Subject: Indoor distribution transformer for our packaged substations

We build 10 kV substations for schools, offices and light industry. Many stand in basements where oil isn't allowed, so we need a three-phase cast resin dry-type transformer. We expect to take 300 a year. It is a middle-priced product: buyers compare purchase price and losses together.

Rating: 315 kVA, 50 Hz, 10 kV to 400 V, connected Dyn11, with a neutral for full phase current. Our fitters must be able to set the supply side to ±2.5% and ±5% by hand with the unit dead; each ratio must hold within 0.5%. Impedance is 4%, within a tenth. Losses may reach 900 W unloaded and 3,900 W under load. It runs at full load all day in 40 °C air, without fans. IEC 60076-11 applies, with a 75 kV impulse level. It must survive a short circuit at the low-voltage terminals for 2 s.

It stands open in a locked, dry switch room. The bay is 1,350 mm wide, 1,150 mm deep and 1,400 mm high. Our lifting gear takes 1,800 kg, on one hook, with four slings no flatter than 60° to the floor.

These connections are fixed:
- Floor rails at 550 mm centres, with M16 anchors 550 mm or 960 mm apart along them.
- High-voltage cables arrive at the front, with M12 lugs up to 8 mm thick.
- Low-voltage links arrive at the rear. They need flat ends 60 mm wide for the phases and 40 mm for the neutral, each with two M12 holes, 20 mm from the end and 40 mm apart.
- Earth cables have M12 lugs.

We also need a winding temperature alarm and a trip signal for our 230 V circuits.

**Design reasoning**

## What the rating fixes

Line currents are 18.2 A at 10 kV and 455 A at 400 V. The high-voltage (HV) windings are in delta, so each carries 10.5 A. At 4% impedance a short circuit draws 455 / 0.04 = 11.4 kA on the low-voltage (LV) side.

The LV winding has 21 turns, so 231 V / 21 = 11 V a turn. The core's 302 cm² of steel then works at 11 / (4.44 × 50 × 0.0302) = 1.64 T. With 20 turns it would reach 1.72 T, too near saturation.

## Fitting the bay's width

| Choice | Taken | Alternative | Why it loses |
|---|---|---|---|
| Limb section | Two stacks 115 × 137, 30 duct between | Round stepped limb | The same steel needs about 211 diameter at 90% fill. With equal insulation the three coils span 1,480 mm; the bay has 1,350 |
| Conductor | Aluminium, about 240 kg | Copper of equal resistance | About twice the conductor mass; in this core the total passes 1,800 kg |
| Yoke clamping | Clamps at the ends, glass bands between | Insulated bolts through the yokes | A 14 mm hole in a 115 yoke raises 1.64 T to 1.87 T beside it |
| Voltage setting | Bolted link across cast-in taps | Enclosed switch | More contacts and cost for a setting made with the unit dead |

The oblong coils follow the limbs. Each HV casting is 372 wide and 636 deep, not counting the terminal panel in front. At a limb pitch of 410, 38 mm of air remains between castings.

## Windings and the gap between them

The LV winding is foil, 640 × 0.9: 455 / 576 = 0.8 A/mm². A 16 mm duct divides it into 7 and 14 turns.

The HV winding is flat wire, 3.55 × 2.8, in four sections. Each has seven layers with glass mat between them, which lets the resin in.

The gap from winding to winding is 39 mm, and it sets the impedance. With 9,555 ampere-turns, a 1.41 m mean turn, 56.6 mm effective gap and 0.633 m height, reactance is μ0 × 314 × 9,555 × 1.41 × 0.0566 / (0.633 × 11) = 4.3% before the end correction. With resistance included I expect 4.2%.

## Five voltages from one link

Each HV winding has two halves, and each half has three taps. A link across two neighbouring taps leaves 956, 933, 910, 887 or 864 turns in circuit. The taps zigzag so that all neighbours are 58.3 apart, and one link fits every pair. It swings 62° between two positions. For the other three it is taken off and bolted across the pair.

## Squeezing the core, holding the coils

Studs below and bolts above clamp the yokes at their ends only. In each window, three glass bands on each yoke press the rest with 3 kN each, over liners 12 thick. Once the upper yoke is squeezed, shims fill the gap between end beams and clamps, so that those bolts can be drawn tight without crushing the core.

Twelve M10 screws press the coils between rubber pads, each squeezed from 8 to 6 mm. Each block has a toe that reaches across the LV coil's end, so each screw presses both windings. The radial spacers are bonded only to the cylinder between the coils, which lets both coils settle and grow.

A short circuit pushes the LV coil inward with an estimated 0.3 MPa. Wedges at a pitch of 62 carry its straight sides to the limb.

## Getting current past the frame

HV cables land on M12 studs, on insulators 120 long. The site's lug lies directly on the lead's lug, so the steel stud only clamps.

The LV phase bars rise from the rear of the coils, pass 22 under the clamp's flange and step out behind it. The neutral bar joins the three finish bars. Its terminal stands aside from phase C and on its own standoff, which keeps all four terminals free from the rear.

## Heat and the temperature signal

HV resistance loss is about 1.93 kW over 6.7 m² of casting, 290 W/m². That suggests a rise of about 50 K without fans.

A Pt100 sensor lies in each LV coil, where it is safe to wire. The LV coils run cooler than the HV ones, so alarm and trip are set low, at 90 and 100 °C.

## Pieces and processes at 300 units

This volume pays for moulds and winding mandrels, but not for press tools for the frame.

| Pieces | Material | Process | What it asks of the shape |
|---|---|---|---|
| Lower clamps, base, end beams | S235 | Rolled channel, sawn and drilled | Constant section |
| Upper clamps | S355 | The same, tapped | Constant section |
| Tie plates, lugs, cheeks | S235 | Laser cut, welded | Flat outlines; pins have locating spigots |
| Core | Grain-oriented steel | Sheared and stacked | 45° ends, five lap steps of 3 |
| Windings | Aluminium | Wound on oblong mandrels | Bowed ends keep foil tight |
| HV casting | Epoxy | Vacuum casting | Drafted front panel on a removable mould plate |
| Blocks, insulators | Epoxy | Pressure gelation | Draft on blocks; grooved inserts |
| Liners, packers, yoke spacers | G10 laminate | Sawn | Straight strips; no burnt edge to track |
| Duct sticks, spacers, wedges | Pultruded GRP | Sawn | Constant section; bevelled tips on pieces that are driven in |
| Phase and finish bars | Aluminium 6101-T6, tinned | Bent, drilled | 21 inside radius |
| Neutral bar, links | Copper, tinned | Sawn, pressed or laser cut | Slots take up coil scatter |

Bought parts are the cables and lugs, heat-shrink sleeves, sensors, controller, terminal box, glands, clips and fasteners.

## Order of assembly

1. Weld and paint the frame parts.
2. Stack the core lying on the rear lower clamp; add the front clamp, band it, fit the base and stand it up.
3. Set lower blocks and pads. Lower on the HV coils, cylinders and LV coils, then drive in wedges and spacers.
4. Lace in the upper yoke and band it. Fit upper blocks, end beams and clamps; shim the joints and tighten the pressure screws.
5. Fit standoffs, controller and terminal box. Wire the controls before the neutral bar closes access.
6. Fit the neutral bar, HV posts, links and leads; test.

## Verdict on the brief

| Target | Verdict |
|---|---|
| 315 kVA all day at 40 °C, no fans | To be tested in a heat run |
| Dyn11, full-current neutral | Met in layout: the neutral bar, 60 × 6, carries 1.3 A/mm² away from its slots and 2.1 beside them, where 36 × 6 is left; its warmth at 455 A and the vector group to be tested |
| Five settings within 0.5% | Met: worst error 0.13% by turns |
| Impedance 4% ± a tenth | 4.2% calculated; to be tested |
| 900 W unloaded | 980 kg of core at 0.65 W/kg is 640 W; about 790 W with joints, to be tested |
| 3,900 W load loss | 3.0 kW in the windings, about 3.47 kW at 120 °C with stray loss; to be tested |
| 75 kV, IEC 60076-11 | To be tested. No barrier stands in the 38 mm between phases |
| Short circuit, 2 s | HV wire warms about 22 K at 26 A/mm²; mechanical strength to be tested |
| Bay 1,350 × 1,150 × 1,400 | Met in size: 1,220 × 1,020 × 1,245. But the outer castings stand only 79 from the side walls, where 120 is usual at 75 kV: insulating sheets must be added there, or an impulse test made against earthed walls |
| 1,800 kg | Met by estimate: the parts add up to about 1,575 kg; weigh the first unit |
| Slings at 60° | Not fully shown; lugs and upper clamps must be proof-loaded before release. Slings of unequal length can leave the whole load, taken as 1,900 kg, on two diagonal lugs, 10.8 kN each: 9.32 kN up, 4.97 along the clamp and 2.06 across it. Lugs 68 wide and 12 thick, out on the flange, would then bring the upper clamps to an estimated 350 MPa, and these yield at 355. So the lugs are 140 wide and 16 thick, with a low eye, and stand over the clamp's web, 4 inside its middle, where the lift counters the inward pull. The web bends under 2.06 × 70 − 9.32 × 4 = 107 N m, or 72 MPa; the pull along the clamp adds 13 and the lift 8, which makes 93 MPa. With an estimated 31 MPa of shear from the clamp's twist this equals 107 MPa, a margin of 3.3 to yield, where three is usual for lifting points. The lug's root takes 32 MPa of its 235. The pressure screws, 3.6 kN each, twist the clamps the same way and aren't in this sum: they must be added, and the web thickened if the margin falls below three |
| Rails and anchors | Met: gauge 550, 18 mm holes 550 and 960 apart |
| Cable, link and earth connections | Met: an 8 mm HV lug leaves 4 mm of stud beyond the nuts; LV ends are 60 and 40 wide, with two 13.5 holes 20 from the end and 40 apart; earth bolts are M12 |
| Alarm and trip | Provided; settings to be confirmed in the heat run |
| 300 a year, middle price | Processes suit the volume; not costed |

I accept one weakness: the core is heavy. Another point stays open. In frost the trip comes only at about twice rated load, so the site's overcurrent protection must cover that range. The buyer has yet to confirm that it does; if not, the unit needs an overload relay of its own. A spreader is kinder to the upper clamps than slings on one hook, and I recommend it, but the unit must hang safely without one.

design.py (build123d, millimetres) builds the pieces and their assembly, and ends with product, the parts list, where each made piece names the folder of its shop programs. Its other words: bodies: what moves as one, the first standing still; joins: how the copies of a body hold; joints: a tree, each at 0 in the pose drawn; flexible: thin and springy; order: each copy with the way it comes from, and how far; show: about six seconds of the product at work; yearly: how many are made in a year; spec: the ratings, loads, sizes and flows of such a product; tools: tool points with their payload; harnesses: wires and cables with their ends, holds and runs, cut to length. Part 1 of 4:

FILE: design.py
"""Three-phase cast resin dry-type transformer: 315 kVA, 10 kV +-2 x 2.5% / 0.4 kV, Dyn11, 4%, air cooled."""

from collections import defaultdict
from functools import cache
from math import atan2, ceil, copysign, cos, degrees, hypot, radians, sin, sqrt, tan

from build123d import *


ON_BASE = (Align.CENTER, Align.CENTER, Align.MIN)
HANGING = (Align.CENTER, Align.CENTER, Align.MAX)
SIDES = (-1, 1)

# Fasteners by thread: across flats, bolt head, nut, washer (bore, outside, thickness), pitch, tap drill, clearance hole
FLATS = {6: 10, 8: 13, 10: 16, 12: 18}
HEAD = {6: 4, 8: 5.3, 10: 6.4, 12: 7.5}
NUT, THIN_NUT = {6: 5.2, 8: 6.8, 10: 8.4, 12: 10.8}, {12: 6}
WASHER = {4: (4.3, 9, 0.8), 6: (6.4, 12, 1.6), 8: (8.4, 16, 1.6), 10: (10.5, 20, 2), 12: (13, 24, 2.5)}
THREAD_PITCH = {4: 0.7, 6: 1, 8: 1.25, 10: 1.5, 12: 1.75}
TAP_DRILL = {4: 3.3, 6: 5, 8: 6.8, 10: 8.5, 12: 10.2}
CLEAR = {4: 4.5, 6: 6.6, 8: 9, 10: 11, 12: 13.5}
FLOAT_HOLE = 13.5  # lets a bolt M10 stand 1.75 off its place, under a conical washer
SPRING_WASHER = {thread: (bore, outside, 0.5) for thread, (bore, outside, _) in WASHER.items()}
CONICAL_WASHER = {6: (6.4, 14, 1.5), 10: (10.5, 23, 2.5), 12: (13, 29, 3)}  # DIN 6796, as pulled flat
WASHERS = {"Washer": WASHER, "Spring washer": SPRING_WASHER, "Conical washer": CONICAL_WASHER}

# Ratings
KVA, HV_VOLTS, LV_VOLTS, HZ = 315, 10_000, 400, 50
HV_AMPS, LV_AMPS = round(1000 * KVA / sqrt(3) / HV_VOLTS, 1), round(1000 * KVA / sqrt(3) / LV_VOLTS)
KILOGRAMS = 1575
LIFT_KILOGRAMS, SLING_ANGLE = 1900, 60  # what any two diagonal lugs are made to lift; slings stand at least so steep to the floor

# Skeleton
LIMB_PITCH = 410
PHASES, PHASE_X = "ABC", (-LIMB_PITCH, 0, LIMB_PITCH)
CLAMP_L, CLAMP_Y, FLANGE = 1220, 170, 55  # the backs of the clamps stand CLAMP_Y each side of the middle
COIL_MID, COIL_H = 602, 690
COIL_Z0, COIL_Z1 = COIL_MID - COIL_H / 2, COIL_MID + COIL_H / 2
RESIN_HEAD = 16  # the coils have this much more insulation on top, where the LV bars pass over them
WINDING_MID = COIL_MID - RESIN_HEAD / 2  # the middle of both windings, of the terminals and of the taps

# Base
BASE_GAUGE, BASE_L, BASE_W, BASE_H, BASE_T = 550, 1020, 120, 45, 6
BASE_X = [s * BASE_GAUGE / 2 for s in SIDES]
BASE_BOLT_PITCH, BASE_BOLT_Y = 60, 200
ANCHOR_D, ANCHOR_Y = 18, 480
EARTH_BOLT_Y = 380  # a hole toward each end
EARTH_BOLT_L = 45

# Clamps: their studs and bolts squeeze the yokes at 12 N m, 5 kN each; the upper joints are then shimmed solid and drawn to 70 N m, 29 kN a bolt of class 8.8
LOWER_H, LOWER_T = 140, 8
LOWER_MID, LOWER_TOP = BASE_H + LOWER_H / 2, BASE_H + LOWER_H
UPPER_Z0, UPPER_H, UPPER_T = 1012, 130, 8
UPPER_MID, UPPER_TOP = UPPER_Z0 + UPPER_H / 2, UPPER_Z0 + UPPER_H
STUD_X, STUD_PITCH, STUD_L = 515, 68, 390  # the outer nuts squeeze the lower yokes, then the inner ones lock them
TOW_D, TOW_X = 25, 567
LUG_X, LUG_Y, LUG_W, LUG_H, LUG_T = LIMB_PITCH, CLAMP_Y, 140, 77, 16  # over the tie plates and the clamp's web, half overhanging its back
LUG_EYE, LUG_EYE_Z, LUG_CORNER, LUG_R = 36, 44, 32, 8
TAB_W, TAB_T, INSULATOR_Z = 36, 12, 1114
END_FLANGE, END_T = 45, 5
END_DRAW = 1.5  # left between end beam and clamp once the yoke is squeezed, and filled by a shim picked to suit
END_Y = CLAMP_Y - END_DRAW
CHEEK_W, CHEEK_H, CHEEK_T = END_FLANGE - END_T, UPPER_H - 2 * END_T - 1, 12
END_SLOT_Y, END_SLOT_Z, END_SLOT_L, END_SLOT_W = 117, 8, 56, 8
CORE_EARTH_Y, CORE_EARTH_Z = 65, -18  # from the middle of the end beam
TIE_W, TIE_T, TIE_END = 110, 6, 45
BOND_PITCH_X, BOND_PITCH_Z, BOND_Z, BOND_HOLE = 80, 25, UPPER_MID - 22, 8  # four bolts M6 bond each rear tie plate to the upper clamp
PLATE_R = 5  # corners of the plates that lie on the core's insulation
FILLER_L, FILLER_H = 90, 115  # one between each two yoke bands
FILLER_PLUGS, FILLER_PLUG_PITCH, FILLER_PLUG_Z = 2, 40, 50
PIN_HOLE, PIN_PLAY, PIN_L, PIN_CHAMFER = 25, 1, 8.5, 1
PIN_D = PIN_HOLE - PIN_PLAY
PLUG_HOLE, PLUG_D, PLUG_L, PLUG_CHAMFER = 20, 19.8, 4, 0.5  # the pin's spigot stops short of the plate's back, to leave room for the weld
TIE_MID, PIN_PITCH = (LOWER_MID + UPPER_MID) / 2, UPPER_MID - LOWER_MID - PIN_PLAY  # the pressure screws drive the clamps apart until the pins bear
CENTRE_L, CENTRE_Z0, CENTRE_H, CENTRE_T = 1084, 65, 98, 6
CENTRE_FOOT_W, CENTRE_FOOT_T = 55, 5
TAPE_SLOT_L, TAPE_SLOT_W = 44, 8  # the lower yoke bands pass through the centre plate

# Core: two stacks with a cooling duct between them, 302 cm2 of steel in all, 1.64 T at 11 V a turn, in steel of 0.65 W/kg
LIMB_W, STACK_T, CORE_DUCT = 115, 137, 30
LAP_STEPS, LAP_STEP = 5, 3
WINDOW_Z0, WINDOW_H = 205, 790
WINDOW_Z1, WINDOW_MID = WINDOW_Z0 + WINDOW_H, WINDOW_Z0 + WINDOW_H / 2
CORE_Z0, CORE_Z1 = WINDOW_Z0 - LIMB_W, WINDOW_Z1 + LIMB_W
CORE_X, CORE_Y, STACK_Y = LIMB_PITCH + LIMB_W / 2, CORE_DUCT / 2 + STACK_T, (CORE_DUCT + STACK_T) / 2

# Core insulation; behind the clamps and inside the coils
LOWER_LINER_H, UPPER_LINER_H, LINER_T = LIMB_W, 140, CLAMP_Y - TIE_T - CORE_Y  # stiff enough to spread the squeeze of bands and clamps over the joints
LINER_HOLE = 12
BARRIER_H, BARRIER_T, BARRIER_OUTER_Z0 = 785, 1.5, 145
END_PAD_Z0, END_PAD_W, END_PAD_H, END_PAD_T = 955, 320, 85, 20
END_X = CORE_X + END_PAD_T
PACKER_L, PACKER_H = FILLER_L, 85
FOOT_PAD_W, FOOT_PAD_L, FOOT_PAD_H = BASE_W, 2 * CORE_Y - 2, CORE_Z0 - BASE_H
NOTCH_W, NOTCH_FLOOR = CENTRE_FOOT_W + 3, CENTRE_Z0 - CENTRE_FOOT_T - BASE_H
REBATE_W, REBATE_H = 18, 3  # the foot pads clear the yoke bands
BAND_W, BAND_T, BAND_R, BAND_PITCH, BANDS = 30, 1, 4, 190, 4
STRIP_W, STRIP_T, STRIP_DEPTH, STRIP_X, STRIP_Y, STRIP_RISE = 24, 0.5, 35, 400, 90, 8

# Yoke packing: the clamps press the corners, and three bands in each window press the rest with 3 kN each
WINDOW_X, YOKE_BAND_PITCH = [s * LIMB_PITCH / 2 for s in SIDES], 130
YOKE_BAND_X = [x + k * YOKE_BAND_PITCH for x in WINDOW_X for k in (-1, 0, 1)]
PACKER_X = [x + s * YOKE_BAND_PITCH / 2 for x in WINDOW_X for s in SIDES]
# Upright spacers back the duct over the yokes' whole height, at both edges and the middle of each limb and behind each band and packer
CORE_SPACER_W, CORE_SPACER_Z0 = 15, CENTRE_Z0 + CENTRE_H + 2
LIMB_SPACER_X = [x + k * (LIMB_W - CORE_SPACER_W) / 2 for x in PHASE_X for k in (-1, 0, 1)]
YOKE_SPACER_X = sorted(YOKE_BAND_X + PACKER_X)

# Coils: every layer lies at one distance from an oblong of two straight sides and two arcs
OBLONG_X, OBLONG_Y, OBLONG_R = 58, 164, 78
ARC_Y = OBLONG_Y - sqrt(OBLONG_R**2 - OBLONG_X**2)
APEX_Y = ARC_Y + OBLONG_R

# LV coil: 21 turns of aluminium foil and prepreg, 7 inside the duct and 14 outside it, between a tube and a wrap
LV_TURNS, FOIL_H, FOIL_T = 21, 640, 0.9
LV_IN, INNER_TUBE_T, WRAP_T, INNER_TUBE_R = 18, 2, 1, 12
INNER_PACK, LV_DUCT, OUTER_PACK = 7.5, 16, 15
FOIL_IN = LV_IN + INNER_TUBE_T
DUCT_IN = FOIL_IN + INNER_PACK
DUCT_OUT = DUCT_IN + LV_DUCT
FOIL_OUT = DUCT_OUT + OUTER_PACK
LV_OUT = FOIL_OUT + WRAP_T
RAMP_L, RAMP_T = 30, 4
SEAL_H = 10
FOIL_Z0, FOIL_Z1 = WINDING_MID - FOIL_H / 2, WINDING_MID + FOIL_H / 2
LOWER_EDGE_H, UPPER_EDGE_H = FOIL_Z0 - COIL_Z0 - SEAL_H, COIL_Z1 - FOIL_Z1 - SEAL_H
STICK_L, STICK_W, STICK_WAIST, STICK_PITCH, SIDE_STICKS, STICK_ANGLES = 680, 10, 6, 62, 6, (-30, 0, 30)
STICK_Y = [(k - (SIDE_STICKS - 1) / 2) * STICK_PITCH for k in range(SIDE_STICKS)]

# Core gap: rubber rods guide the LV coil down, and a wedge under each of the four middle rows of sticks on a side takes the thrust of a short circuit to the limb
CORE_GAP = OBLONG_X + LV_IN - LIMB_W / 2 - BARRIER_T - BAND_T
END_GAP = 25  # over the tie plates
CORE_GAP_X, END_GAP_Y = OBLONG_X + LV_IN - CORE_GAP / 2, CLAMP_Y + BAND_T + END_GAP / 2
ROD_PLAY, ROD_R, ROD_L, ROD_TIP, ROD_Y = 2, 3, 735, 24, 158
ROD_W = CORE_GAP - ROD_PLAY
WEDGE_W, WEDGE_L, WEDGE_TIP, WEDGE_Y = 12, 680, 25, STICK_Y[1:-1]
REAR_WEDGE_X = 22  # under the start bar
FRONT_WEDGE_X = sqrt((OBLONG_R + LV_IN) ** 2 - (END_GAP_Y + END_GAP / 2 - ARC_Y) ** 2) - WEDGE_W / 2  # where the round end leaves the same gap

# Main gap: 39 from winding to winding all round, for an impedance of 4.2%; its spacers are of the duct sticks' section and stand in line with them
SPACER_T, SPACER_H, SPACER_TIP, SPACER_Y, SPACER_ANGLE = LV_DUCT, 80, 20, WEDGE_Y[-1], STICK_ANGLES[-1]
CYLINDER_IN, CYLINDER_T = LV_OUT + SPACER_T, 2

# HV coil: 38 of air between the phases, which takes 1.8 kV/mm at the 75 kV impulse
HV_IN, HV_OUT, HV_EDGE = CYLINDER_IN + CYLINDER_T + SPACER_T, 128, 3
PANEL_Y, PANEL_W, PANEL_FOOT_W, PANEL_DEPTH = 326, 100, 108, 20
PANEL_R, PANEL_ROOT_R = 4, 2
TERMINAL_Z, TERMINAL_BOSS = 250, (38, 25, 30)  # boss: across its foot, across its tip, high
TAP_X, TAP_STEP, TAP_BOSS = 25, 30, (31, 21, 18)
BOSS_COLLAR, INSERT_PROUD = 5, 1  # the inserts stand out of the bosses, so that the bolts clamp metal only
TAPS = {n: (TAP_X * (-1) ** n, (4.5 - n) * TAP_STEP) for n in range(2, 8)}  # even taps end the upper half winding
TERMINAL_Y, TAP_Y = PANEL_Y + TERMINAL_BOSS[2], PANEL_Y + TAP_BOSS[2]
LABEL_W, LABEL_H, LABEL_Z, LABEL_R, FILM_T = 48, 45, 735, 2, 0.3

# HV winding: 956 turns of flat aluminium wire in two halves of two sections each
HV_TURNS, STEP_TURNS, HV_WIRE = 956, 23, (3.55, 2.8)
WIRE_COVER = 0.3  # enamel and glass yarn, both sides together
LAYERS, LAYER_MAT = 7, 0.5  # glass mat lies between each two layers, and wicks the resin in
LAYER_TURNS = ceil(HV_TURNS / 4 / LAYERS)
# Turns from each half's end terminal: 478 to taps 2 and 3, 455 to taps 4 and 5, 432 to taps 6 and 7
TAP_TURNS = {n: HV_TURNS // 2 - (n // 2 - 1) * STEP_TURNS for n in TAPS}
WINDING_IN, WINDING_BUILD = HV_IN + 4, ceil(LAYERS * (HV_WIRE[1] + WIRE_COVER) + (LAYERS - 1) * LAYER_MAT)
SECTION_H, SECTION_GAP, MIDDLE_GAP = ceil((LAYER_TURNS + 1) * (HV_WIRE[0] + WIRE_COVER)), 20, 30
MESH_H, MESH_T, MESH_WINDOW_H = 660, 3, 636
LEAD_Y, LEAD_W, LEAD_T, LEAD_JOG, LEAD_RISE = 319, 4, 3, 18, 6
FERRULE_L, FERRULE_T = 10, 1  # a tinned ferrule on the back of each insert takes its lead
INSERT_Y = LEAD_Y + FERRULE_T
TAP_LANES = {2: 25, 4: 9, 6: 41, 3: -9, 5: -41, 7: -25}  # the x at which each tap's lead runs along the panel

# Cast-in inserts: outside, length, thread, depth of thread
TERMINAL_INSERT = (20, TERMINAL_Y - INSERT_Y, 10, 22)
TAP_INSERT = (16, TAP_Y - INSERT_Y, 8, 17)
POST_INSERT = (22, 36, 12, 24)
STANDOFF_INSERT = (18, 23, 10, 15)
INSERT_R, INSERT_MOUTH, DRILL_POINT, DRILLED_PAST = 2, 0.25, 140, 3  # the tap hole runs three pitches past the thread
GROOVE_R, GROOVE_DEPTH, GROOVE_AT = 2, 1.5, 8  # from the buried end

# Coil supports
BLOCK_X, BLOCK_Y, BLOCK_L, BLOCK_W, BLOCK_R, BLOCK_DRAFT = 137, 198, 100, 50, 4, 1
TOE_X, TOE_H, TOE_TIP = 53, 12, 5  # a tapered toe reaches in so far from the limb's middle, across both LV packs and their tube
PAD_T, PAD_SQUEEZED = 8, 6  # 30 Shore A: each pressure screw squeezes its pads by a quarter, with 3.6 kN
PAD_L = BLOCK_X + BLOCK_L / 2 - TOE_X  # it covers block and toe: the middle of what it bears on lies under the pressure screw
PAD_X = TOE_X + PAD_L / 2 - BLOCK_X
LOWER_BLOCK_H = COIL_Z0 - PAD_SQUEEZED - LOWER_TOP
UPPER_BLOCK_H, BLOCK_STEP_L, BLOCK_STEP_H = 37, 18, 7
TONGUE_D, TONGUE_H, TONGUE_TAPER, TONGUE_LEAD = HV_IN - LV_OUT - 2, 15, 1, 4
TONGUE_X = OBLONG_X + sqrt(((LV_OUT + HV_IN) / 2) ** 2 - (BLOCK_Y - OBLONG_Y) ** 2) - BLOCK_X
CYLINDER_PLAY = 6  # under the upper tongues, so that the pads can settle and the screws be taken up
CYLINDER_H = COIL_H - 2 * (TONGUE_H - PAD_SQUEEZED) - CYLINDER_PLAY
SPIGOT_D, SPIGOT_H, SPIGOT_TAPER = 13, 5, 0.5
PRESS_X, PRESS_Y, PRESS_L = 126, 199, 45
SHIM_D, SHIM_T, SHIM_SEAT, SHIM_PLAY = 28, 5, 2, 0.5
SHIM_Z = COIL_Z1 + PAD_SQUEEZED + UPPER_BLOCK_H - SHIM_SEAT

# HV connections
POST_D, POST_L, POST_HEX, POST_HEX_L = 56, 120, 50, 18
POST_GROOVES, POST_RIB_PITCH, POST_GROOVE_W, POST_GROOVE_DEPTH, POST_FOOT, POST_RIB_R = 9, 10, 5, 5, 14, 2
POST_Y = CLAMP_Y + FLANGE + POST_L
POST_STUD_L, POST_STUD_OUT = 55, 35
FOOT_STUD_L = 30
TUBE_D, TUBE_WALL, TUBE_FLAT_L, TUBE_END, TUBE_BEND_R, SLEEVE_T = 16, 2, 32, 16, 32, 1.5
LINK_SLOT, TAP_SLOT = 4, 3  # the travel of a bolt in each end of a delta link, and in the free end of a tap link
TUBE_FLAT_W, TUBE_FLAT_T, TUBE_TAPER, TUBE_END_R, TUBE_EDGE_R = 24, 2 * TUBE_WALL, 1.2 * TUBE_D, 13, 0.5
SHORT_SPAN, LONG_SPAN = hypot(LIMB_PITCH, 2 * TERMINAL_Z), hypot(2 * LIMB_PITCH, 2 * TERMINAL_Z)
CRANK_START, CRANK = 50, 85
VENT_D, VENT_AT = 3, 180  # from each bolt hole: they drain the tin bath, and the sleeve shuts them
TAP_SPAN, TAP_ANGLE = hypot(2 * TAP_X, TAP_STEP), degrees(atan2(TAP_STEP, 2 * TAP_X))
TAP_LINK_W, TAP_LINK_T, TAP_LINK_END, TAP_LINK_R = 24, 4, 13, 2
PALM_W, PALM_T, BARREL_D, BARREL_BORE, BARREL_FROM, BARREL_TO, BARREL_UP = 22, 3, 12.5, 8.2, 18, 40, 7
BARREL_MOUTH = 2  # behind it the barrel is crimped solid with the strands
CABLE_D, CABLE_ANGLE, CABLE_BOW, CABLE_FREE = 14, 42, (-78, 76, 78), 245  # the free length is from lug to lug
PHASE_COLOURS, LEAD_COLOURS = ("yellow", "green", "red"), ("#e3cf6b plastic", "#3f9a88 plastic", "#dc6468 plastic")

# LV connections
BAR_W, BAR_T, BAR_R = 60, 6, 21  # the bars in the coils are of hard aluminium, which wants this radius
BAR_EDGE_R = 2  # the bars in the coils have rounded edges
BAR_END, BAR_HOLE_PITCH = 20, 40  # bar end 60 and bar end 40: holes 13.5, 20 from the end, the next 40 on
PHASE_TOP, NEUTRAL_TOP, NEUTRAL_W, NEUTRAL_T = 1228, 1245, 40, 10
NEUTRAL_X, NEUTRAL_Y = 350, 435  # the neutral terminal stands aside from phase C and well behind it, so that both are free from the rear
NEUTRAL_RUN_Z, NEUTRAL_R = 1100, 15
NEUTRAL_STANDOFF_Z = 1145  # just under the terminal's palm
ARM_X, ARM_W, ARM_WALL, ARM_R = 305, 30, 4, 6  # a square tube on the rear upper clamp carries that standoff
ARM_TAB_T, ARM_LAND, ARM_TAB_EDGE = 10, 6, 18  # its end plate stands so far round the tube, and round the bolt
STANDOFF_D, STANDOFF_L, STANDOFF_Y = 35, 50, 215
STANDOFF_RIBS, STANDOFF_RIB_PITCH, STANDOFF_RIB_W, STANDOFF_RIB_H = 4, 8, 4, 2.5
BRACKET_L, BRACKET_W, BRACKET_T, BRACKET_R, BRACKET_CROWN, BRACKET_BOLT_X = 154, 30, 5, 6, 56, 65
BRACKET_H = STANDOFF_Y - CLAMP_Y - UPPER_T
ARM_END_Y = NEUTRAL_Y - STANDOFF_L - ARM_TAB_T
PHASE_BAR_Y = STANDOFF_Y + STANDOFF_L
FINISH_BAR_Y = PHASE_BAR_Y + BAR_T + STANDOFF_L
START_SEAT_Y = END_GAP_Y + END_GAP / 2 + INNER_TUBE_T + BAR_T  # the flat where the foil's start is welded on
BAR_STICK_T = 3  # the outer pack runs flat over this thin stick, so that the finish bar and the sensor lie inside the foil's outline
FINISH_SEAT_Y = APEX_Y + DUCT_IN + BAR_STICK_T + OUTER_PACK
PHASE_RUN_Z, FINISH_RUN_Z = 987, 974
NEUTRAL_Z, LAP_PITCH = 1050, 32
NEUTRAL_L, FINISH_TOP = 2 * LIMB_PITCH + BAR_W, NEUTRAL_Z + BAR_W / 2
LAP_HOLES = [NEUTRAL_Z + LAP_PITCH / 2, NEUTRAL_Z - LAP_PITCH / 2]
LAP_SLOT_L, LAP_SLOT_W = 20, 12  # the neutral bar takes up the scatter of the three finish bars
NEUTRAL_SLEEVE_L, NEUTRAL_SLEEVE_X = 280, (-LIMB_PITCH / 2, 180)
BAR_SLEEVE_Z0, BAR_SLEEVE_Z1, BAR_SLEEVE_T = COIL_Z1 + 2, NEUTRAL_Z - BAR_W / 2 - 2, 0.7
PHASE_ROUTE = (START_SEAT_Y - BAR_T, PHASE_RUN_Z, PHASE_BAR_Y)
FINISH_ROUTE = (FINISH_SEAT_Y, FINISH_RUN_Z, FINISH_BAR_Y)
NEUTRAL_ROUTE = (FINISH_BAR_Y + 2 * BAR_T, NEUTRAL_RUN_Z, NEUTRAL_Y)

# Temperature control and plates on the LV side
SENSOR_D, SENSOR_L, POCKET_W, POCKET_L, POCKET_BORE = 3, 100, BAR_T, 120, 3.5
SENSOR_X, SENSOR_Y = 41, FINISH_SEAT_Y + POCKET_W / 2  # the pocket lies under the wrap beside the finish bar, on the outer pack, the hotter
SENSOR_HEAD = 12
ALARM_CELSIUS, TRIP_CELSIUS = 90, 100  # set at the works: the sensors lie in the LV coils, and also guard the hotter HV windings
CONTROL_VOLTS, CONTROL_WATTS, RELAY_AMPS, SENSOR_AMPS = 230, 5, 5, 0.001
WEB_Y, FITTING_Z = CLAMP_Y + UPPER_T, 1096  # controller and nameplate lie on the rear upper web, their screws above the neutral bar
CONTROL_X, CONTROL_W, CONTROL_H, CONTROL_D, CONTROL_R = -LIMB_PITCH / 2, 120, 72, 70, 4
CONTROL_PLATE_W, CONTROL_PLATE_T, CONTROL_HOLES, CONTROL_HOLE_UP = 156, 2, 144, 24
CASE_WALL, COVER_T, COVER_PLAY, CASE_BOSS, CASE_THREAD_L = 3, 2, 0.3, 10, 10  # controller and terminal box: their covers screw into brass inserts M4 in square bosses
COVER_W = CONTROL_W / 2  # the half of the controller toward the terminal box is its terminal room
COVER_X = (CONTROL_W - COVER_W) / 2
CONTROL_PITCH, CONTROL_BLOCK_X, CONTROL_BLOCK_H, CONTROL_ENTRY = 5.08, 13, 52, 42  # its terminal block: the wires go in at that face and height
SOCKET_D, SOCKET_L, SOCKET_FLATS, SOCKET_NUT, SOCKET_PITCH, SOCKET_OUT = 8, 8, 11, 2, 20, 58  # M8 sockets, 4 poles, to IEC 61076-2-104
SOCKET_X = [-COVER_W / 2 + k * SOCKET_PITCH for k in (1, 0, -1)]
NAMEPLATE_X, NAMEPLATE_W, NAMEPLATE_H, NAMEPLATE_T, NAMEPLATE_R, NAMEPLATE_HOLES = -CONTROL_X, 110, 60, 1.5, 4, 96
SIGN_R, SIGN_CORNER = 55, 5

# Terminal box, on the rear upper clamp's left end; what lies in it is placed from its middle
BOX_X, BOX_W, BOX_L, BOX_H = -550, 80, 130, 70
BOX_Y = CLAMP_Y + BOX_L / 2
BOX_EAR, BOX_EAR_W, BOX_HOLES, BOX_HOLE_PITCH = 18, 40, 104, 26
INLET_Y, GLAND_HOLE = -35, 22.5  # the gland in its floor passes through this hole in the clamp's flange, and locates the box
SITE_GLAND_PITCH = 32
PE_STUD_X, PE_STUD_Y, PE_STUD_L = 24, -25, 30
RING_T = 0.8  # the palm of the earth wire's ring terminal
RAIL_W, RAIL_BACK_W, RAIL_H, RAIL_T = 15, 10.5, 5.5, 1  # top-hat rail TH 15 to IEC 60715
RAIL_Y, RAIL_Z, RAIL_L, RAIL_HOLES, RAIL_PLAY = 10, 13, 73, 50, 0.3
WAY_PITCH, WAY_L, WAY_H, WAY_ENTRY, END_STOP_W, END_STOP_H = 5.2, 24, 30, 17, 5, 20  # screw terminals for 2.5 mm2
CLAW, CLAW_ARM_L, CLAW_ARM_T = 0.5, 11, 1.2  # their feet catch so far behind the rail's lips
ENTRY_D, ENTRY_DEPTH = 3.6, 8  # a terminal's mouth takes one ferrule
GLAND_THREAD, GLAND_PITCH, GLAND_THREAD_L, GLAND_CLEAR = 16, 1.5, 8, 16.3  # gland M16 in a gland hole M16
GLAND_SEAL = 19  # it grips the jacket so far out from its shoulder
GLAND_FLATS, GLAND_HEX_H, GLAND_NECK_D, GLAND_CAP_D, GLAND_CAP_L, GLAND_CAP_R, GLAND_L = 19, 3.5, 15, 21, 19.5, 4, 25
LOCKNUT_FLATS, LOCKNUT_H = 22, 5

# Control wiring: all of it lies inside the rear upper clamp, mains along the middle of the web and sensor leads along its foot
CONTROL_AMPS = round(CONTROL_WATTS / CONTROL_VOLTS, 2)
LIVE_CORES = {"L": CONTROL_AMPS, "N": CONTROL_AMPS, "ALARM COM": RELAY_AMPS, "ALARM NO": RELAY_AMPS, "TRIP COM": RELAY_AMPS, "TRIP NO": RELAY_AMPS}  # cores and terminals 1 to 6
PE_WAY = len(LIVE_CORES) + 1
BOX_WAYS = PE_WAY + 1  # the box has a second earth terminal, joined to the first by the rail, so that no clamp takes two wires
SUPPLY_D, SUPPLY_Z, SUPPLY_OUT, JACKET_IN = 9, 1083, 22, 11  # the jacket ends so far in from a gland's shoulder
SUPPLY_CLIP_X = [-LIMB_PITCH + s * 60 for s in SIDES]
SENSOR_CABLE_D, SENSOR_CLIP_Z = 4, 1038  # one row of screws: each lead's first clip stands above its screw, and phase C's further clips hang below theirs
FIRST_CLIP_X, LONG_LEAD_CLIP_X = 95, (190, 65, -110)  # the first is measured from the limb's middle
CLIP_W, CLIP_T, CLIP_WALL = 9, 1.2, 2  # the wall is band and cushion
CLIP_REACH = {SENSOR_CABLE_D: 10, SUPPLY_D: 17}  # from the screw to the cable's axis
SUPPLY_CLIP_Z = SUPPLY_Z - CLIP_REACH[SUPPLY_D]
FLANGE_CLIP_X, FLANGE_CLIP_EYE = 48, 5  # it holds a sensor's lead so far from the limb's middle, and so far off the lower flange's edge
JAW_L, JAW_T, JAW_GRIP, JAW_FLARE, EYE_L = 12, 0.6, 0.2, 1.5, 6  # each jaw is sprung by the grip, and flared to lead it on
# Free lengths from hold to hold
SENSOR_RISE = (60, 102)  # from a sensor by its flange clip to its first clip on the web
SENSOR_SPANS = {"A": (147,), "B": (110,), "C": (128, 126, 176, 75)}  # from there to its plug
SUPPLY_SPANS = (107, 121, 71)  # from the box's gland by the two clips to the controller's
CORE_FREE, PE_CORE_FREE, EARTH_WIRE_FREE = 42, 62, 100  # the earth core is the longest, so that it lets go last


# ---------------------------------------------------------------- sections and outlines


def channel_section(web, flange, thickness):
    """A rolled channel with its back on the y axis and its flanges toward +x."""
    # The flanges are parallel, without taper or root radius
    with BuildSketch() as section:
        Rectangle(flange, web, align=(Align.MIN, Align.CENTER))
        with Locations((thickness, 0)):
            Rectangle(flange, web - 2 * thickness, align=(Align.MIN, Align.CENTER), mode=Mode.SUBTRACT)
    return section.sketch


@cache
def oblong(distance):
    """The plan of the coil layer at that distance from the oblong."""
    corner = (OBLONG_X * (1 + distance / OBLONG_R), OBLONG_Y + (OBLONG_Y - ARC_Y) * distance / OBLONG_R)
    with BuildSketch() as plan:
        with BuildLine():
            for s in SIDES:
                side = s * (OBLONG_X + distance)
                Line((side, -s * OBLONG_Y), (side, s * OBLONG_Y))
                RadiusArc((side, s * OBLONG_Y), (s * corner[0], s * corner[1]), -distance)
                RadiusArc((s * corner[0], s * corner[1]), (-s * corner[0], s * corner[1]), -OBLONG_R - distance)
                RadiusArc((-s * corner[0], s * corner[1]), (-side, s * OBLONG_Y), -distance)
        make_face()
    return plan.sketch


def ring(inner, outer):
    with BuildSketch() as plan:
        add(oblong(outer))
        add(oblong(inner), mode=Mode.SUBTRACT)
    return plan.sketch


def grid(pitch_x, pitch_y, x=0, y=0):
    """The four corners of a hole pattern."""
    return [(x + i * pitch_x / 2, y + j * pitch_y / 2) for i in SIDES for j in SIDES]


def slab(length, width, height):
    with BuildPart() as piece:
        Box(length, width, height, align=ON_BASE)
    return piece.part


def wedge(section, length, tip):
    """A stick that hangs from z = 0, its tip bevelled on the side toward +x."""
    thickness = section.bounding_box().size.X
    with BuildPart() as stick:
        extrude(section, amount=length, dir=(0, 0, -1))
        split(bisect_by=Plane((0, 0, tip / 2 - length), z_dir=(-tip, 0, thickness)))
    return stick.part


# ---------------------------------------------------------------- frame

# Holes in the base and the clamps' flanges (x, y), and in the rear upper web and the beams' cheeks (x, z)
BASE_BOLTS = [*grid(BASE_BOLT_PITCH, 2 * BASE_BOLT_Y), *[(0, s * EARTH_BOLT_Y) for s in SIDES]]
ANCHORS = [(0, s * y) for y in (BASE_GAUGE / 2, ANCHOR_Y) for s in SIDES]
BASE_HOLES = [(x + s * BASE_BOLT_PITCH / 2, BASE_BOLT_Y - CLAMP_Y) for x in BASE_X for s in SIDES]
SPIGOT_HOLES = [(x + s * BLOCK_X, BLOCK_Y - CLAMP_Y) for x in PHASE_X for s in SIDES]
PRESS_HOLES = [(x + s * PRESS_X, PRESS_Y - CLAMP_Y) for x in PHASE_X for s in SIDES]
CONTROL_SCREWS = [CONTROL_X + s * CONTROL_HOLES / 2 for s in SIDES]
NAMEPLATE_SCREWS = [NAMEPLATE_X + s * NAMEPLATE_HOLES / 2 for s in SIDES]
FIRST_CLIPS = [x + copysign(FIRST_CLIP_X, CONTROL_X - x) for x in PHASE_X]
FITTING_SCREWS = [(x, z - UPPER_MID) for row, z in ((CONTROL_SCREWS, FITTING_Z + CONTROL_HOLE_UP), (NAMEPLATE_SCREWS, FITTING_Z),
                                                    ([*FIRST_CLIPS, *LONG_LEAD_CLIP_X], SENSOR_CLIP_Z), (SUPPLY_CLIP_X, SUPPLY_CLIP_Z)) for x in row]
BOX_INLET = (BOX_X, BOX_L / 2 + INLET_Y)
BOX_SCREWS = grid(BOX_HOLES, BOX_HOLE_PITCH, *BOX_INLET)
PE_STUD = (BOX_X + PE_STUD_X, BOX_L / 2 + PE_STUD_Y)
BOND_PATTERN = grid(BOND_PITCH_X, BOND_PITCH_Z, 0, BOND_Z)
BOND_BOLTS = [(limb + x, z - UPPER_MID) for limb in PHASE_X for x, z in BOND_PATTERN]
LINER_HOLES = [(x, z + UPPER_MID + UPPER_LINER_H - CORE_Z1) for x, z in BOND_BOLTS]
BRACKET_BOLTS = [(x + s * BRACKET_BOLT_X, INSULATOR_Z - UPPER_MID) for x in PHASE_X for s in SIDES]
CHEEK_HOLES = [(STUD_X - END_X - END_T, s * STUD_PITCH / 2) for s in SIDES]


def make_base_channel():
    with BuildPart() as base:
        with BuildSketch(Plane.XZ):
            with Locations((0, BASE_H)):
                add(channel_section(BASE_W, BASE_H, BASE_T), rotation=-90)
        extrude(amount=BASE_L / 2, both=True)
        with Locations(*BASE_BOLTS):
            Hole(CLEAR[12] / 2)
        with Locations(*ANCHORS):
            Hole(ANCHOR_D / 2)
    return base.part


def clamp_channel(height, thickness):
    """A yoke clamp along x, its back on y = 0, with the holes for studs, tie pins and towing."""
    with BuildPart() as clamp:
        with BuildSketch(Plane.YZ):
            add(channel_section(height, FLANGE, thickness))
        extrude(amount=CLAMP_L / 2, both=True)
        with BuildSketch(Plane.XZ):
            with GridLocations(2 * STUD_X, STUD_PITCH, 2, 2):
                Circle(CLEAR[12] / 2)
            with GridLocations(2 * TOW_X, 0, 2, 1):
                Circle(TOW_D / 2)
            with GridLocations(LIMB_PITCH, 0, 3, 1):
                Circle(PIN_HOLE / 2)
        extrude(amount=-thickness, mode=Mode.SUBTRACT)
    return clamp.part


def make_lower_clamp():
    with BuildPart() as clamp:
        add(clamp_channel(LOWER_H, LOWER_T))
        with BuildSketch(Plane.XY.offset(-LOWER_H / 2)):
            with Locations(*BASE_HOLES):
                Circle(CLEAR[12] / 2)
        with BuildSketch(Plane.XY.offset(LOWER_H / 2 - LOWER_T)):
            with Locations(*SPIGOT_HOLES):
                Circle(CLEAR[12] / 2)
        extrude(amount=LOWER_T, mode=Mode.SUBTRACT)
    return clamp.part


def make_filler_plate():
    """Packs the lower clamp out to the liner, between two yoke bands."""
    with BuildPart() as plate:
        with BuildSketch(Plane.XZ):
            RectangleRounded(FILLER_L, FILLER_H, PLATE_R, align=(Align.CENTER, Align.MIN))
            with Locations((0, FILLER_PLUG_Z)), GridLocations(FILLER_PLUG_PITCH, 0, FILLER_PLUGS, 1):
                Circle(PLUG_HOLE / 2, mode=Mode.SUBTRACT)
        extrude(amount=TIE_T / 2, both=True)
    return plate.part


def make_front_upper_clamp():
    with BuildPart() as clamp:
        add(clamp_channel(UPPER_H, UPPER_T))
        with BuildSketch(Plane.XY.offset(-UPPER_H / 2)):
            with Locations(*PRESS_HOLES):
                Circle(10 / 2)  # tapped M10 for the pressure screws
        extrude(amount=UPPER_T, mode=Mode.SUBTRACT)
    return clamp.part


def make_rear_upper_clamp():
    with BuildPart() as clamp:
        add(make_front_upper_clamp())
        with BuildSketch(Plane.XZ):
            with Locations(*FITTING_SCREWS):
                Circle(4 / 2)  # tapped M4
            with Locations(*BRACKET_BOLTS):
                Circle(8 / 2)  # tapped M8
            with Locations(*BOND_BOLTS):
                Circle(BOND_HOLE / 2)  # the tie pins bear before these bolts do
        extrude(amount=-UPPER_T, mode=Mode.SUBTRACT)
        with BuildSketch(Plane.XY.offset(UPPER_H / 2)):
            with Locations(*BOX_SCREWS):
                Circle(4 / 2)  # tapped M4
            with Locations(PE_STUD):
                Circle(6 / 2)  # tapped M6
            with Locations(BOX_INLET):
                Circle(GLAND_HOLE / 2)
        extrude(amount=-UPPER_T, mode=Mode.SUBTRACT)
    return clamp.part


def make_lifting_lug():
    with BuildPart() as lug:
        with BuildSketch(Plane.XZ) as outline:
            Rectangle(LUG_W, LUG_H, align=(Align.CENTER, Align.MIN))
            chamfer(outline.vertices().group_by(Axis.Y)[-1], LUG_CORNER)
            fillet(outline.vertices().filter_by_position(Axis.Y, LUG_EYE_Z, LUG_H), LUG_R)
            with Locations((0, LUG_EYE_Z)):
                Circle(LUG_EYE / 2, mode=Mode.SUBTRACT)
        extrude(amount=LUG_T / 2, both=True)
    return lug.part


def tab_blank():
    with BuildPart() as tab:
        with BuildSketch(Plane.XZ):
            Rectangle(TAB_W, UPPER_TOP - UPPER_T - INSULATOR_Z, align=(Align.CENTER, Align.MIN))
            Circle(TAB_W / 2)
        extrude(amount=TAB_T / 2, both=True)
    return tab.part


def make_insulator_tab():
    # Hangs from the top flange, and carries a post insulator
    with BuildPart() as tab:
        add(tab_blank())
        with Locations(Plane.XZ):
            Hole(12 / 2)  # tapped M12
    return tab.part

def make_standoff_bracket():
    # A bridge of flat bar, its feet on z = 0, that carries a standoff on the rear upper clamp
    foot, crown, leg = BRACKET_T / 2, BRACKET_H - BRACKET_T / 2, (BRACKET_CROWN - BRACKET_T) / 2
    with BuildPart() as bracket:
        with BuildLine(Plane.XZ) as path:
            FilletPolyline((-BRACKET_L / 2, foot), (-leg, foot), (-leg, crown), (leg, crown), (leg, foot), (BRACKET_L / 2, foot), radius=BRACKET_R + BRACKET_T / 2)
        with BuildSketch(Plane.YZ.offset(-BRACKET_L / 2)):
            Rectangle(BRACKET_W, BRACKET_T, align=(Align.CENTER, Align.MIN))
        sweep(path=path.wire())
        Hole(FLOAT_HOLE / 2)
        with GridLocations(2 * BRACKET_BOLT_X, 0, 2, 1):
            Hole(CLEAR[8] / 2)
    return bracket.part


def make_neutral_arm():
    # Along y from the back of the rear upper clamp; its front end stays open
    with BuildPart() as arm:
        with BuildSketch(Plane.XZ):
            RectangleRounded(ARM_W, ARM_W, ARM_R)
            offset(amount=-ARM_WALL, mode=Mode.SUBTRACT)
        extrude(amount=CLAMP_Y - ARM_END_Y)
    return arm.part


def make_neutral_tab():
    # Closes the arm's end, whose middle is the origin, and carries the neutral terminal's standoff
    hole_x, hole_z, corner = NEUTRAL_X - ARM_X, NEUTRAL_STANDOFF_Z - UPPER_TOP - ARM_W / 2, ARM_W / 2 + ARM_LAND
    with BuildPart() as tab:
        with BuildSketch(Plane.XZ):
            with Locations((-corner, corner)):
                RectangleRounded(corner + hole_x + ARM_TAB_EDGE, corner - hole_z + ARM_TAB_EDGE, LUG_R, align=(Align.MIN, Align.MAX))
            with Locations((hole_x, hole_z)):
                Circle(FLOAT_HOLE / 2, mode=Mode.SUBTRACT)
        extrude(amount=-ARM_TAB_T)
    return tab.part


def make_end_beam():
    """A rolled channel between the upper clamps, its back on x = 0, with a slot and the hole for a core earth bolt."""
    with BuildPart() as beam:
        with BuildSketch(Plane.XZ):
            add(channel_section(UPPER_H, END_FLANGE, END_T))
        extrude(amount=END_Y, both=True)
        with BuildSketch(Plane.YZ):
            with Locations((END_SLOT_Y, END_SLOT_Z)):
                SlotOverall(END_SLOT_L, END_SLOT_W, rotation=90)
            with Locations((CORE_EARTH_Y, CORE_EARTH_Z)):
                Circle(CLEAR[10] / 2)
        extrude(amount=END_T, mode=Mode.SUBTRACT)
    return beam.part


def make_beam_cheek():
    """Closes an end of the beam, and takes two clamp bolts. Its edge on x = 0 stands on the beam's web."""
    with BuildPart() as cheek:
        with BuildSketch(Plane.XZ):
            Rectangle(CHEEK_W, CHEEK_H, align=(Align.MIN, Align.CENTER))
            with Locations(*CHEEK_HOLES):
                Circle(CLEAR[12] / 2, mode=Mode.SUBTRACT)
        extrude(amount=CHEEK_T / 2, both=True)
    return cheek.part


def make_beam_shim():
    # Slides in over the two bolts from the clamp's end, so that the joint seats
    with BuildPart() as shim:
        with BuildSketch(Plane.XZ):
            Rectangle(END_FLANGE, UPPER_H, align=(Align.MIN, Align.CENTER))
            with GridLocations(0, STUD_PITCH, 1, 2):
                SlotCenterToCenter(2 * (STUD_X - END_X), CLEAR[12], mode=Mode.SUBTRACT)
        extrude(amount=END_DRAW / 2, both=True)
    return shim.part


def make_front_tie_plate():
    with BuildPart() as plate:
        with BuildSketch(Plane.XZ):
            RectangleRounded(TIE_W, PIN_PITCH + 2 * TIE_END, PLATE_R)
            with GridLocations(0, PIN_PITCH, 1, 2):
                Circle(PLUG_HOLE / 2, mode=Mode.SUBTRACT)
        extrude(amount=TIE_T / 2, both=True)
    return plate.part


def make_tie_plate():
    """The rear one, which also carries the upper frame's earth."""
    with BuildPart() as plate:
        add(make_front_tie_plate())
        with Locations(Plane.XZ), Locations(*[(x, z - TIE_MID) for x, z in BOND_PATTERN]):
            Hole(6 / 2)  # tapped M6 for the bonding bolts
    return plate.part


def make_tie_pin():
    """Its shoulder on z = 0 stands on the tie plate."""
    with BuildPart() as pin:
        Cylinder(PIN_D / 2, PIN_L, align=ON_BASE)
        Cylinder(PLUG_D / 2, PLUG_L, align=HANGING)
        chamfer(pin.edges().sort_by(Axis.Z)[-1], PIN_CHAMFER)
        chamfer(pin.edges().sort_by(Axis.Z)[0], PLUG_CHAMFER)
    return pin.part


def make_centre_plate():
    with BuildPart() as plate:
        with BuildSketch(Plane.XZ):
            Rectangle(CENTRE_L, CENTRE_H, align=(Align.CENTER, Align.MIN))
            with Locations(*grid(2 * STUD_X, STUD_PITCH, 0, LOWER_MID - CENTRE_Z0)):
                Circle(CLEAR[12] / 2, mode=Mode.SUBTRACT)
            with Locations(*[(x, CORE_Z0 - BAND_T - CENTRE_Z0) for x in YOKE_BAND_X]):
                SlotOverall(TAPE_SLOT_L, TAPE_SLOT_W, mode=Mode.SUBTRACT)
        extrude(amount=CENTRE_T / 2, both=True)
    return plate.part


def make_centre_foot():
    return slab(CENTRE_L, CENTRE_FOOT_W, CENTRE_FOOT_T)


# ---------------------------------------------------------------- core


def step_lapped(sheet, width, height):
    """A stack square to y. sheet(shift) gives the corners of a sheet at one step of the lap; its tips are cropped to the core's outline."""
    # The five steps come round every ten sheets, and are drawn as five packets
    packet = STACK_T / LAP_STEPS
    with BuildPart() as stack:
        for k in range(LAP_STEPS):
            with BuildSketch(Plane.XZ.offset(k * packet - STACK_T / 2)):
                Polygon(*sheet((k - LAP_STEPS // 2) * LAP_STEP), align=None)
                Rectangle(width, height, mode=Mode.INTERSECT)
            extrude(amount=packet)
    return stack.part


def make_outer_limb():
    w, h = LIMB_W / 2, WINDOW_H / 2

    def sheet(shift):
        return [(x, z - shift) for x, z in ((-w, -h), (w, -h - LIMB_W), (w, h + LIMB_W), (-w, h))]

    return step_lapped(sheet, LIMB_W, CORE_Z1 - CORE_Z0)


def make_centre_limb():
    w, h = LIMB_W / 2, WINDOW_H / 2

    def sheet(shift):
        return [(s * x, s * z) for s in SIDES for x, z in ((w, h + shift), (shift, h + w), (-w, h - shift))]

    return step_lapped(sheet, LIMB_W, CORE_Z1 - CORE_Z0)


def make_lower_yoke():
    """The face toward the windows lies on z = 0."""
    w, inner = LIMB_W / 2, CORE_X - LIMB_W

    def sheet(shift):
        return [(x + shift, z) for x, z in ((-inner, 0), (-w, 0), (0, w), (w, 0), (inner, 0), (CORE_X, LIMB_W), (-CORE_X, LIMB_W))]

    return step_lapped(sheet, 2 * CORE_X, 2 * LIMB_W)


def make_upper_yoke():
    with BuildPart() as yoke:
        add(make_lower_yoke())
        with Locations((STRIP_X, STRIP_Y + STRIP_T / 2 - STACK_Y, LIMB_W)):
            Box(STRIP_W, STRIP_T, STRIP_DEPTH, align=HANGING, mode=Mode.SUBTRACT)  # nothing is cut here: two sheets part for the earth strip and pinch it
    return yoke.part


def make_earth_strip():
    """Rises from between the yoke's sheets, passes over its end and is folded onto the end beam at x = 0."""
    blade, leg, top = STRIP_X - END_X, END_PAD_T - STRIP_RISE, STRIP_RISE + STRIP_W / 2
    bolt_y, bolt_z = CORE_EARTH_Y - STRIP_Y, UPPER_MID + CORE_EARTH_Z - CORE_Z1
    with BuildPart() as strip:
        with BuildSketch(Plane.XZ):
            Polygon((blade - STRIP_W / 2, -STRIP_DEPTH), (blade + STRIP_W / 2, -STRIP_DEPTH), (blade + STRIP_W / 2, STRIP_RISE), (-leg, STRIP_RISE),
                    (-leg, bolt_z), (-4 * STRIP_T, bolt_z), (-4 * STRIP_T, top), (blade - STRIP_W / 2, top), align=None)
        extrude(amount=-STRIP_T)
        with BuildSketch(Plane.XY.offset(bolt_z)) as fold:
            tip = bolt_y - STRIP_W / 2
            Polygon((-leg, 0), (-STRIP_T, 0), (-STRIP_T, tip), (0, tip), (0, STRIP_T), (-leg, STRIP_T), align=None)
            fillet(fold.vertices().sort_by_distance((-STRIP_T, 0))[0], STRIP_T)
            fillet(fold.vertices().sort_by_distance((0, STRIP_T))[0], 2 * STRIP_T)
        extrude(amount=STRIP_W / 2, both=True)
        with Locations(Plane.YZ.location * Pos(bolt_y, bolt_z)):
            Hole(CLEAR[10] / 2, 2 * STRIP_T)
    return strip.part


def yoke_liner(height):
    """A board along x, standing on z = 0, its edges rounded for the bands."""
    with BuildPart() as liner:
        with BuildSketch(Plane.YZ):
            RectangleRounded(LINER_T, height, BAND_R, align=(Align.CENTER, Align.MIN))
        extrude(amount=CORE_X, both=True)
    return liner.part


def make_lower_yoke_liner():
    return yoke_liner(LOWER_LINER_H)


def make_upper_yoke_liner():
    with BuildPart() as liner:
        add(yoke_liner(UPPER_LINER_H))
        with Locations(Plane.XZ), Locations(*LINER_HOLES):
            Hole(LINER_HOLE / 2)  # the bonding bolts end in these, well short of the yoke
    return liner.part


def make_clamp_packer():
    return slab(PACKER_L, TIE_T, PACKER_H)


def make_tie_strip():
    return slab(LIMB_W, LINER_T, CORE_Z1 - UPPER_LINER_H - WINDOW_Z0)


def make_limb_barrier():
    return slab(BARRIER_T, STACK_T, BARRIER_H)


def make_yoke_end_pad():
    return slab(END_PAD_T, END_PAD_W, END_PAD_H)


def make_yoke_spacer():
    """Stands between a lower yoke and the centre plate, under a spacer of the duct's full width."""
    return slab(CORE_SPACER_W, (CORE_DUCT - CENTRE_T) / 2, CORE_SPACER_Z0 - CORE_Z0)


def make_core_spacer():
    return slab(CORE_SPACER_W, CORE_DUCT, CORE_Z1 - CORE_SPACER_Z0)


def make_lower_yoke_spacer():
    """Stands in the duct between the lower yokes, above the centre plate."""
    return slab(CORE_SPACER_W, CORE_DUCT, WINDOW_Z0 - CORE_SPACER_Z0)


def make_upper_yoke_spacer():
    """Stands in the duct between the upper yokes, and takes the squeeze of bands and packers across it."""
    return slab(CORE_SPACER_W, CORE_DUCT, LIMB_W)


def make_foot_pad():
    """Carries both lower yokes on a base channel, over both its flanges; the centre plate lies in its notch."""
    with BuildPart() as pad:
        Box(FOOT_PAD_W, FOOT_PAD_L, FOOT_PAD_H, align=ON_BASE)
        with Locations((0, 0, NOTCH_FLOOR)):
            Box(FOOT_PAD_W, NOTCH_W, FOOT_PAD_H, align=ON_BASE, mode=Mode.SUBTRACT)
        with Locations((0, 0, FOOT_PAD_H)), GridLocations(FOOT_PAD_W - REBATE_W, 0, 2, 1):
            Box(REBATE_W, FOOT_PAD_L, REBATE_H, align=HANGING, mode=Mode.SUBTRACT)
    return pad.part


def glass_band(width, depth):
    """Tape wound about z on a section of that size."""
    with BuildPart() as band:
        with BuildSketch():
            RectangleRounded(width + 2 * BAND_T, depth + 2 * BAND_T, BAND_R + BAND_T)
            RectangleRounded(width, depth, BAND_R, mode=Mode.SUBTRACT)
        extrude(amount=BAND_W / 2, both=True)
    return band.part


def make_limb_band():
    return glass_band(LIMB_W + 2 * BARRIER_T, 2 * CLAMP_Y)


def make_lower_yoke_band():
    return glass_band(LOWER_LINER_H, 2 * (CORE_Y + LINER_T))


def make_upper_yoke_band():
    return glass_band(UPPER_LINER_H, 2 * (CORE_Y + LINER_T))


def make_centring_rod():
    """Stands with its tip upward and its bevel outward, to lead the LV coil on."""
    with BuildSketch() as section:
        RectangleRounded(ROD_W, ROD_W, ROD_R)
    return wedge(section.sketch, ROD_L, ROD_TIP)


def make_limb_wedge():
    """Its long side slides on the LV coil's smooth tube, and its bevel rides over the limb's bands."""
    with BuildSketch() as section:
        Rectangle(CORE_GAP, WEDGE_W)
    return wedge(section.sketch, WEDGE_L, WEDGE_TIP)


def make_end_wedge():
    """The deeper wedge between a tie plate and the LV coil's round end."""
    with BuildSketch() as section:
        Rectangle(END_GAP, WEDGE_W)
    return wedge(section.sketch, WEDGE_L, WEDGE_TIP)


# ---------------------------------------------------------------- LV coil


def flattened(distance, y):
    """A coil layer's plan, cut straight across at y for a lead bar."""
    with BuildSketch() as plan:
        add(oblong(distance))
        split(bisect_by=Plane.XZ.offset(-y))
    return plan.sketch


def lv_plan():
    """Two packs, the ramp on which the foil crosses the duct, and the flats for the two bars."""
    with BuildSketch() as plan:
        add(flattened(FOIL_OUT, FINISH_SEAT_Y))
        add(flattened(DUCT_OUT, FINISH_SEAT_Y - OUTER_PACK), mode=Mode.SUBTRACT)
        add(oblong(DUCT_IN))
        add(flattened(FOIL_IN, START_SEAT_Y), mode=Mode.SUBTRACT)
        x0, x1 = OBLONG_X + DUCT_IN, OBLONG_X + DUCT_OUT
        Polygon((x0 - RAMP_T, -RAMP_L / 2), (x0, -RAMP_L / 2), (x1 + RAMP_T, RAMP_L / 2), (x1, RAMP_L / 2), align=None)
    return plan.sketch


def make_lv_inner_tube():
    # A glass epoxy tube under the first turn and the start bar, which insulates them from the limb
    flat = START_SEAT_Y - BAR_T
    with BuildPart() as tube:
        with BuildSketch() as plan:
            add(flattened(FOIL_IN, flat))
            fillet(plan.vertices().group_by(Axis.Y)[-1], INNER_TUBE_R)
            offset(amount=-INNER_TUBE_T, mode=Mode.SUBTRACT)
        extrude(amount=COIL_H / 2, both=True)
    return tube.part


def make_lv_winding():
    with BuildPart() as winding:
        extrude(lv_plan(), amount=FOIL_H / 2, both=True)
    return winding.part


def edge_strip(height):
    # Film and fleece strip, wound in beside the foil to fill the margin of the layer insulation
    with BuildPart() as strip:
        extrude(lv_plan(), amount=height, dir=(0, 0, 1))
    return strip.part


def make_lv_edge_strip():
    return edge_strip(LOWER_EDGE_H)


def make_lv_top_edge_strip():
    return edge_strip(UPPER_EDGE_H)


def make_lv_wrap():
    # Glass tape, lapped over the last turn and the finish bar
    with BuildPart() as wrap:
        with BuildSketch():
            add(flattened(LV_OUT, FINISH_SEAT_Y + BAR_T + WRAP_T))
            add(flattened(FOIL_OUT, FINISH_SEAT_Y + BAR_T), mode=Mode.SUBTRACT)
        extrude(amount=COIL_H / 2, both=True)
    return wrap.part


def make_lv_end_seal():
    with BuildPart() as seal:
        extrude(lv_plan(), amount=SEAL_H / 2, both=True)
    return seal.part


def dog_bone():
    """A pultruded section; x lies across the duct."""
    with BuildSketch() as section:
        Rectangle(LV_DUCT, STICK_W)
        chamfer(section.vertices(), (STICK_W - STICK_WAIST) / 2)
        with PolarLocations(STICK_W / 2, 2, start_angle=90):
            Trapezoid(LV_DUCT / 2, (STICK_W - STICK_WAIST) / 2, 45, rotation=90, align=(Align.CENTER, Align.MIN), mode=Mode.SUBTRACT)
    return section.sketch


def make_duct_stick():
    with BuildPart() as stick:
        extrude(dog_bone(), amount=STICK_L / 2, both=True)
    return stick.part


def make_bar_stick():
    return slab(STICK_W, BAR_STICK_T, STICK_L)


def cranked(section, route, thickness, radius, bottom, top):
    """A length of bar, or of the sleeve on it: it rises, steps back and rises again. z = 0 is the foil's middle."""
    foot_y, run_z, head_y = route[0] + thickness / 2, route[1] - WINDING_MID, route[2] + thickness / 2
    with BuildPart() as bar:
        with BuildLine(Plane.YZ) as path:
            FilletPolyline((foot_y, bottom - WINDING_MID), (foot_y, run_z), (head_y, run_z), (head_y, top - WINDING_MID), radius=radius + thickness / 2)
        with BuildSketch(Plane.XY.offset(bottom - WINDING_MID)):
            with Locations((0, foot_y)):
                add(section)
        sweep(path=path.wire())
    return bar.part


def bar_section(width, thickness, edge, sleeve=0):
    """A flat bar, or the sleeve on it."""
    with BuildSketch() as bare:
        Rectangle(width, thickness)
        if edge:
            fillet(bare.vertices(), edge)
    if not sleeve:
        return bare.sketch
    with BuildSketch() as skin:
        offset(bare.sketch, sleeve)
        add(bare.sketch, mode=Mode.SUBTRACT)
    return skin.sketch


def drilled(bar, holes):
    with BuildPart() as piece:
        add(bar)
        with BuildSketch(Plane.XZ):
            for z, d in holes:
                with Locations((0, z - WINDING_MID)):
                    Circle(d / 2)
        extrude(amount=-bar.bounding_box().max.Y, mode=Mode.SUBTRACT)
    return piece.part


def lead_bar(route, top, holes):
    return drilled(cranked(bar_section(BAR_W, BAR_T, BAR_EDGE_R), route, BAR_T, BAR_R, FOIL_Z0, top), holes)


def terminal_holes(top):
    return [top - BAR_END, top - BAR_END - BAR_HOLE_PITCH]
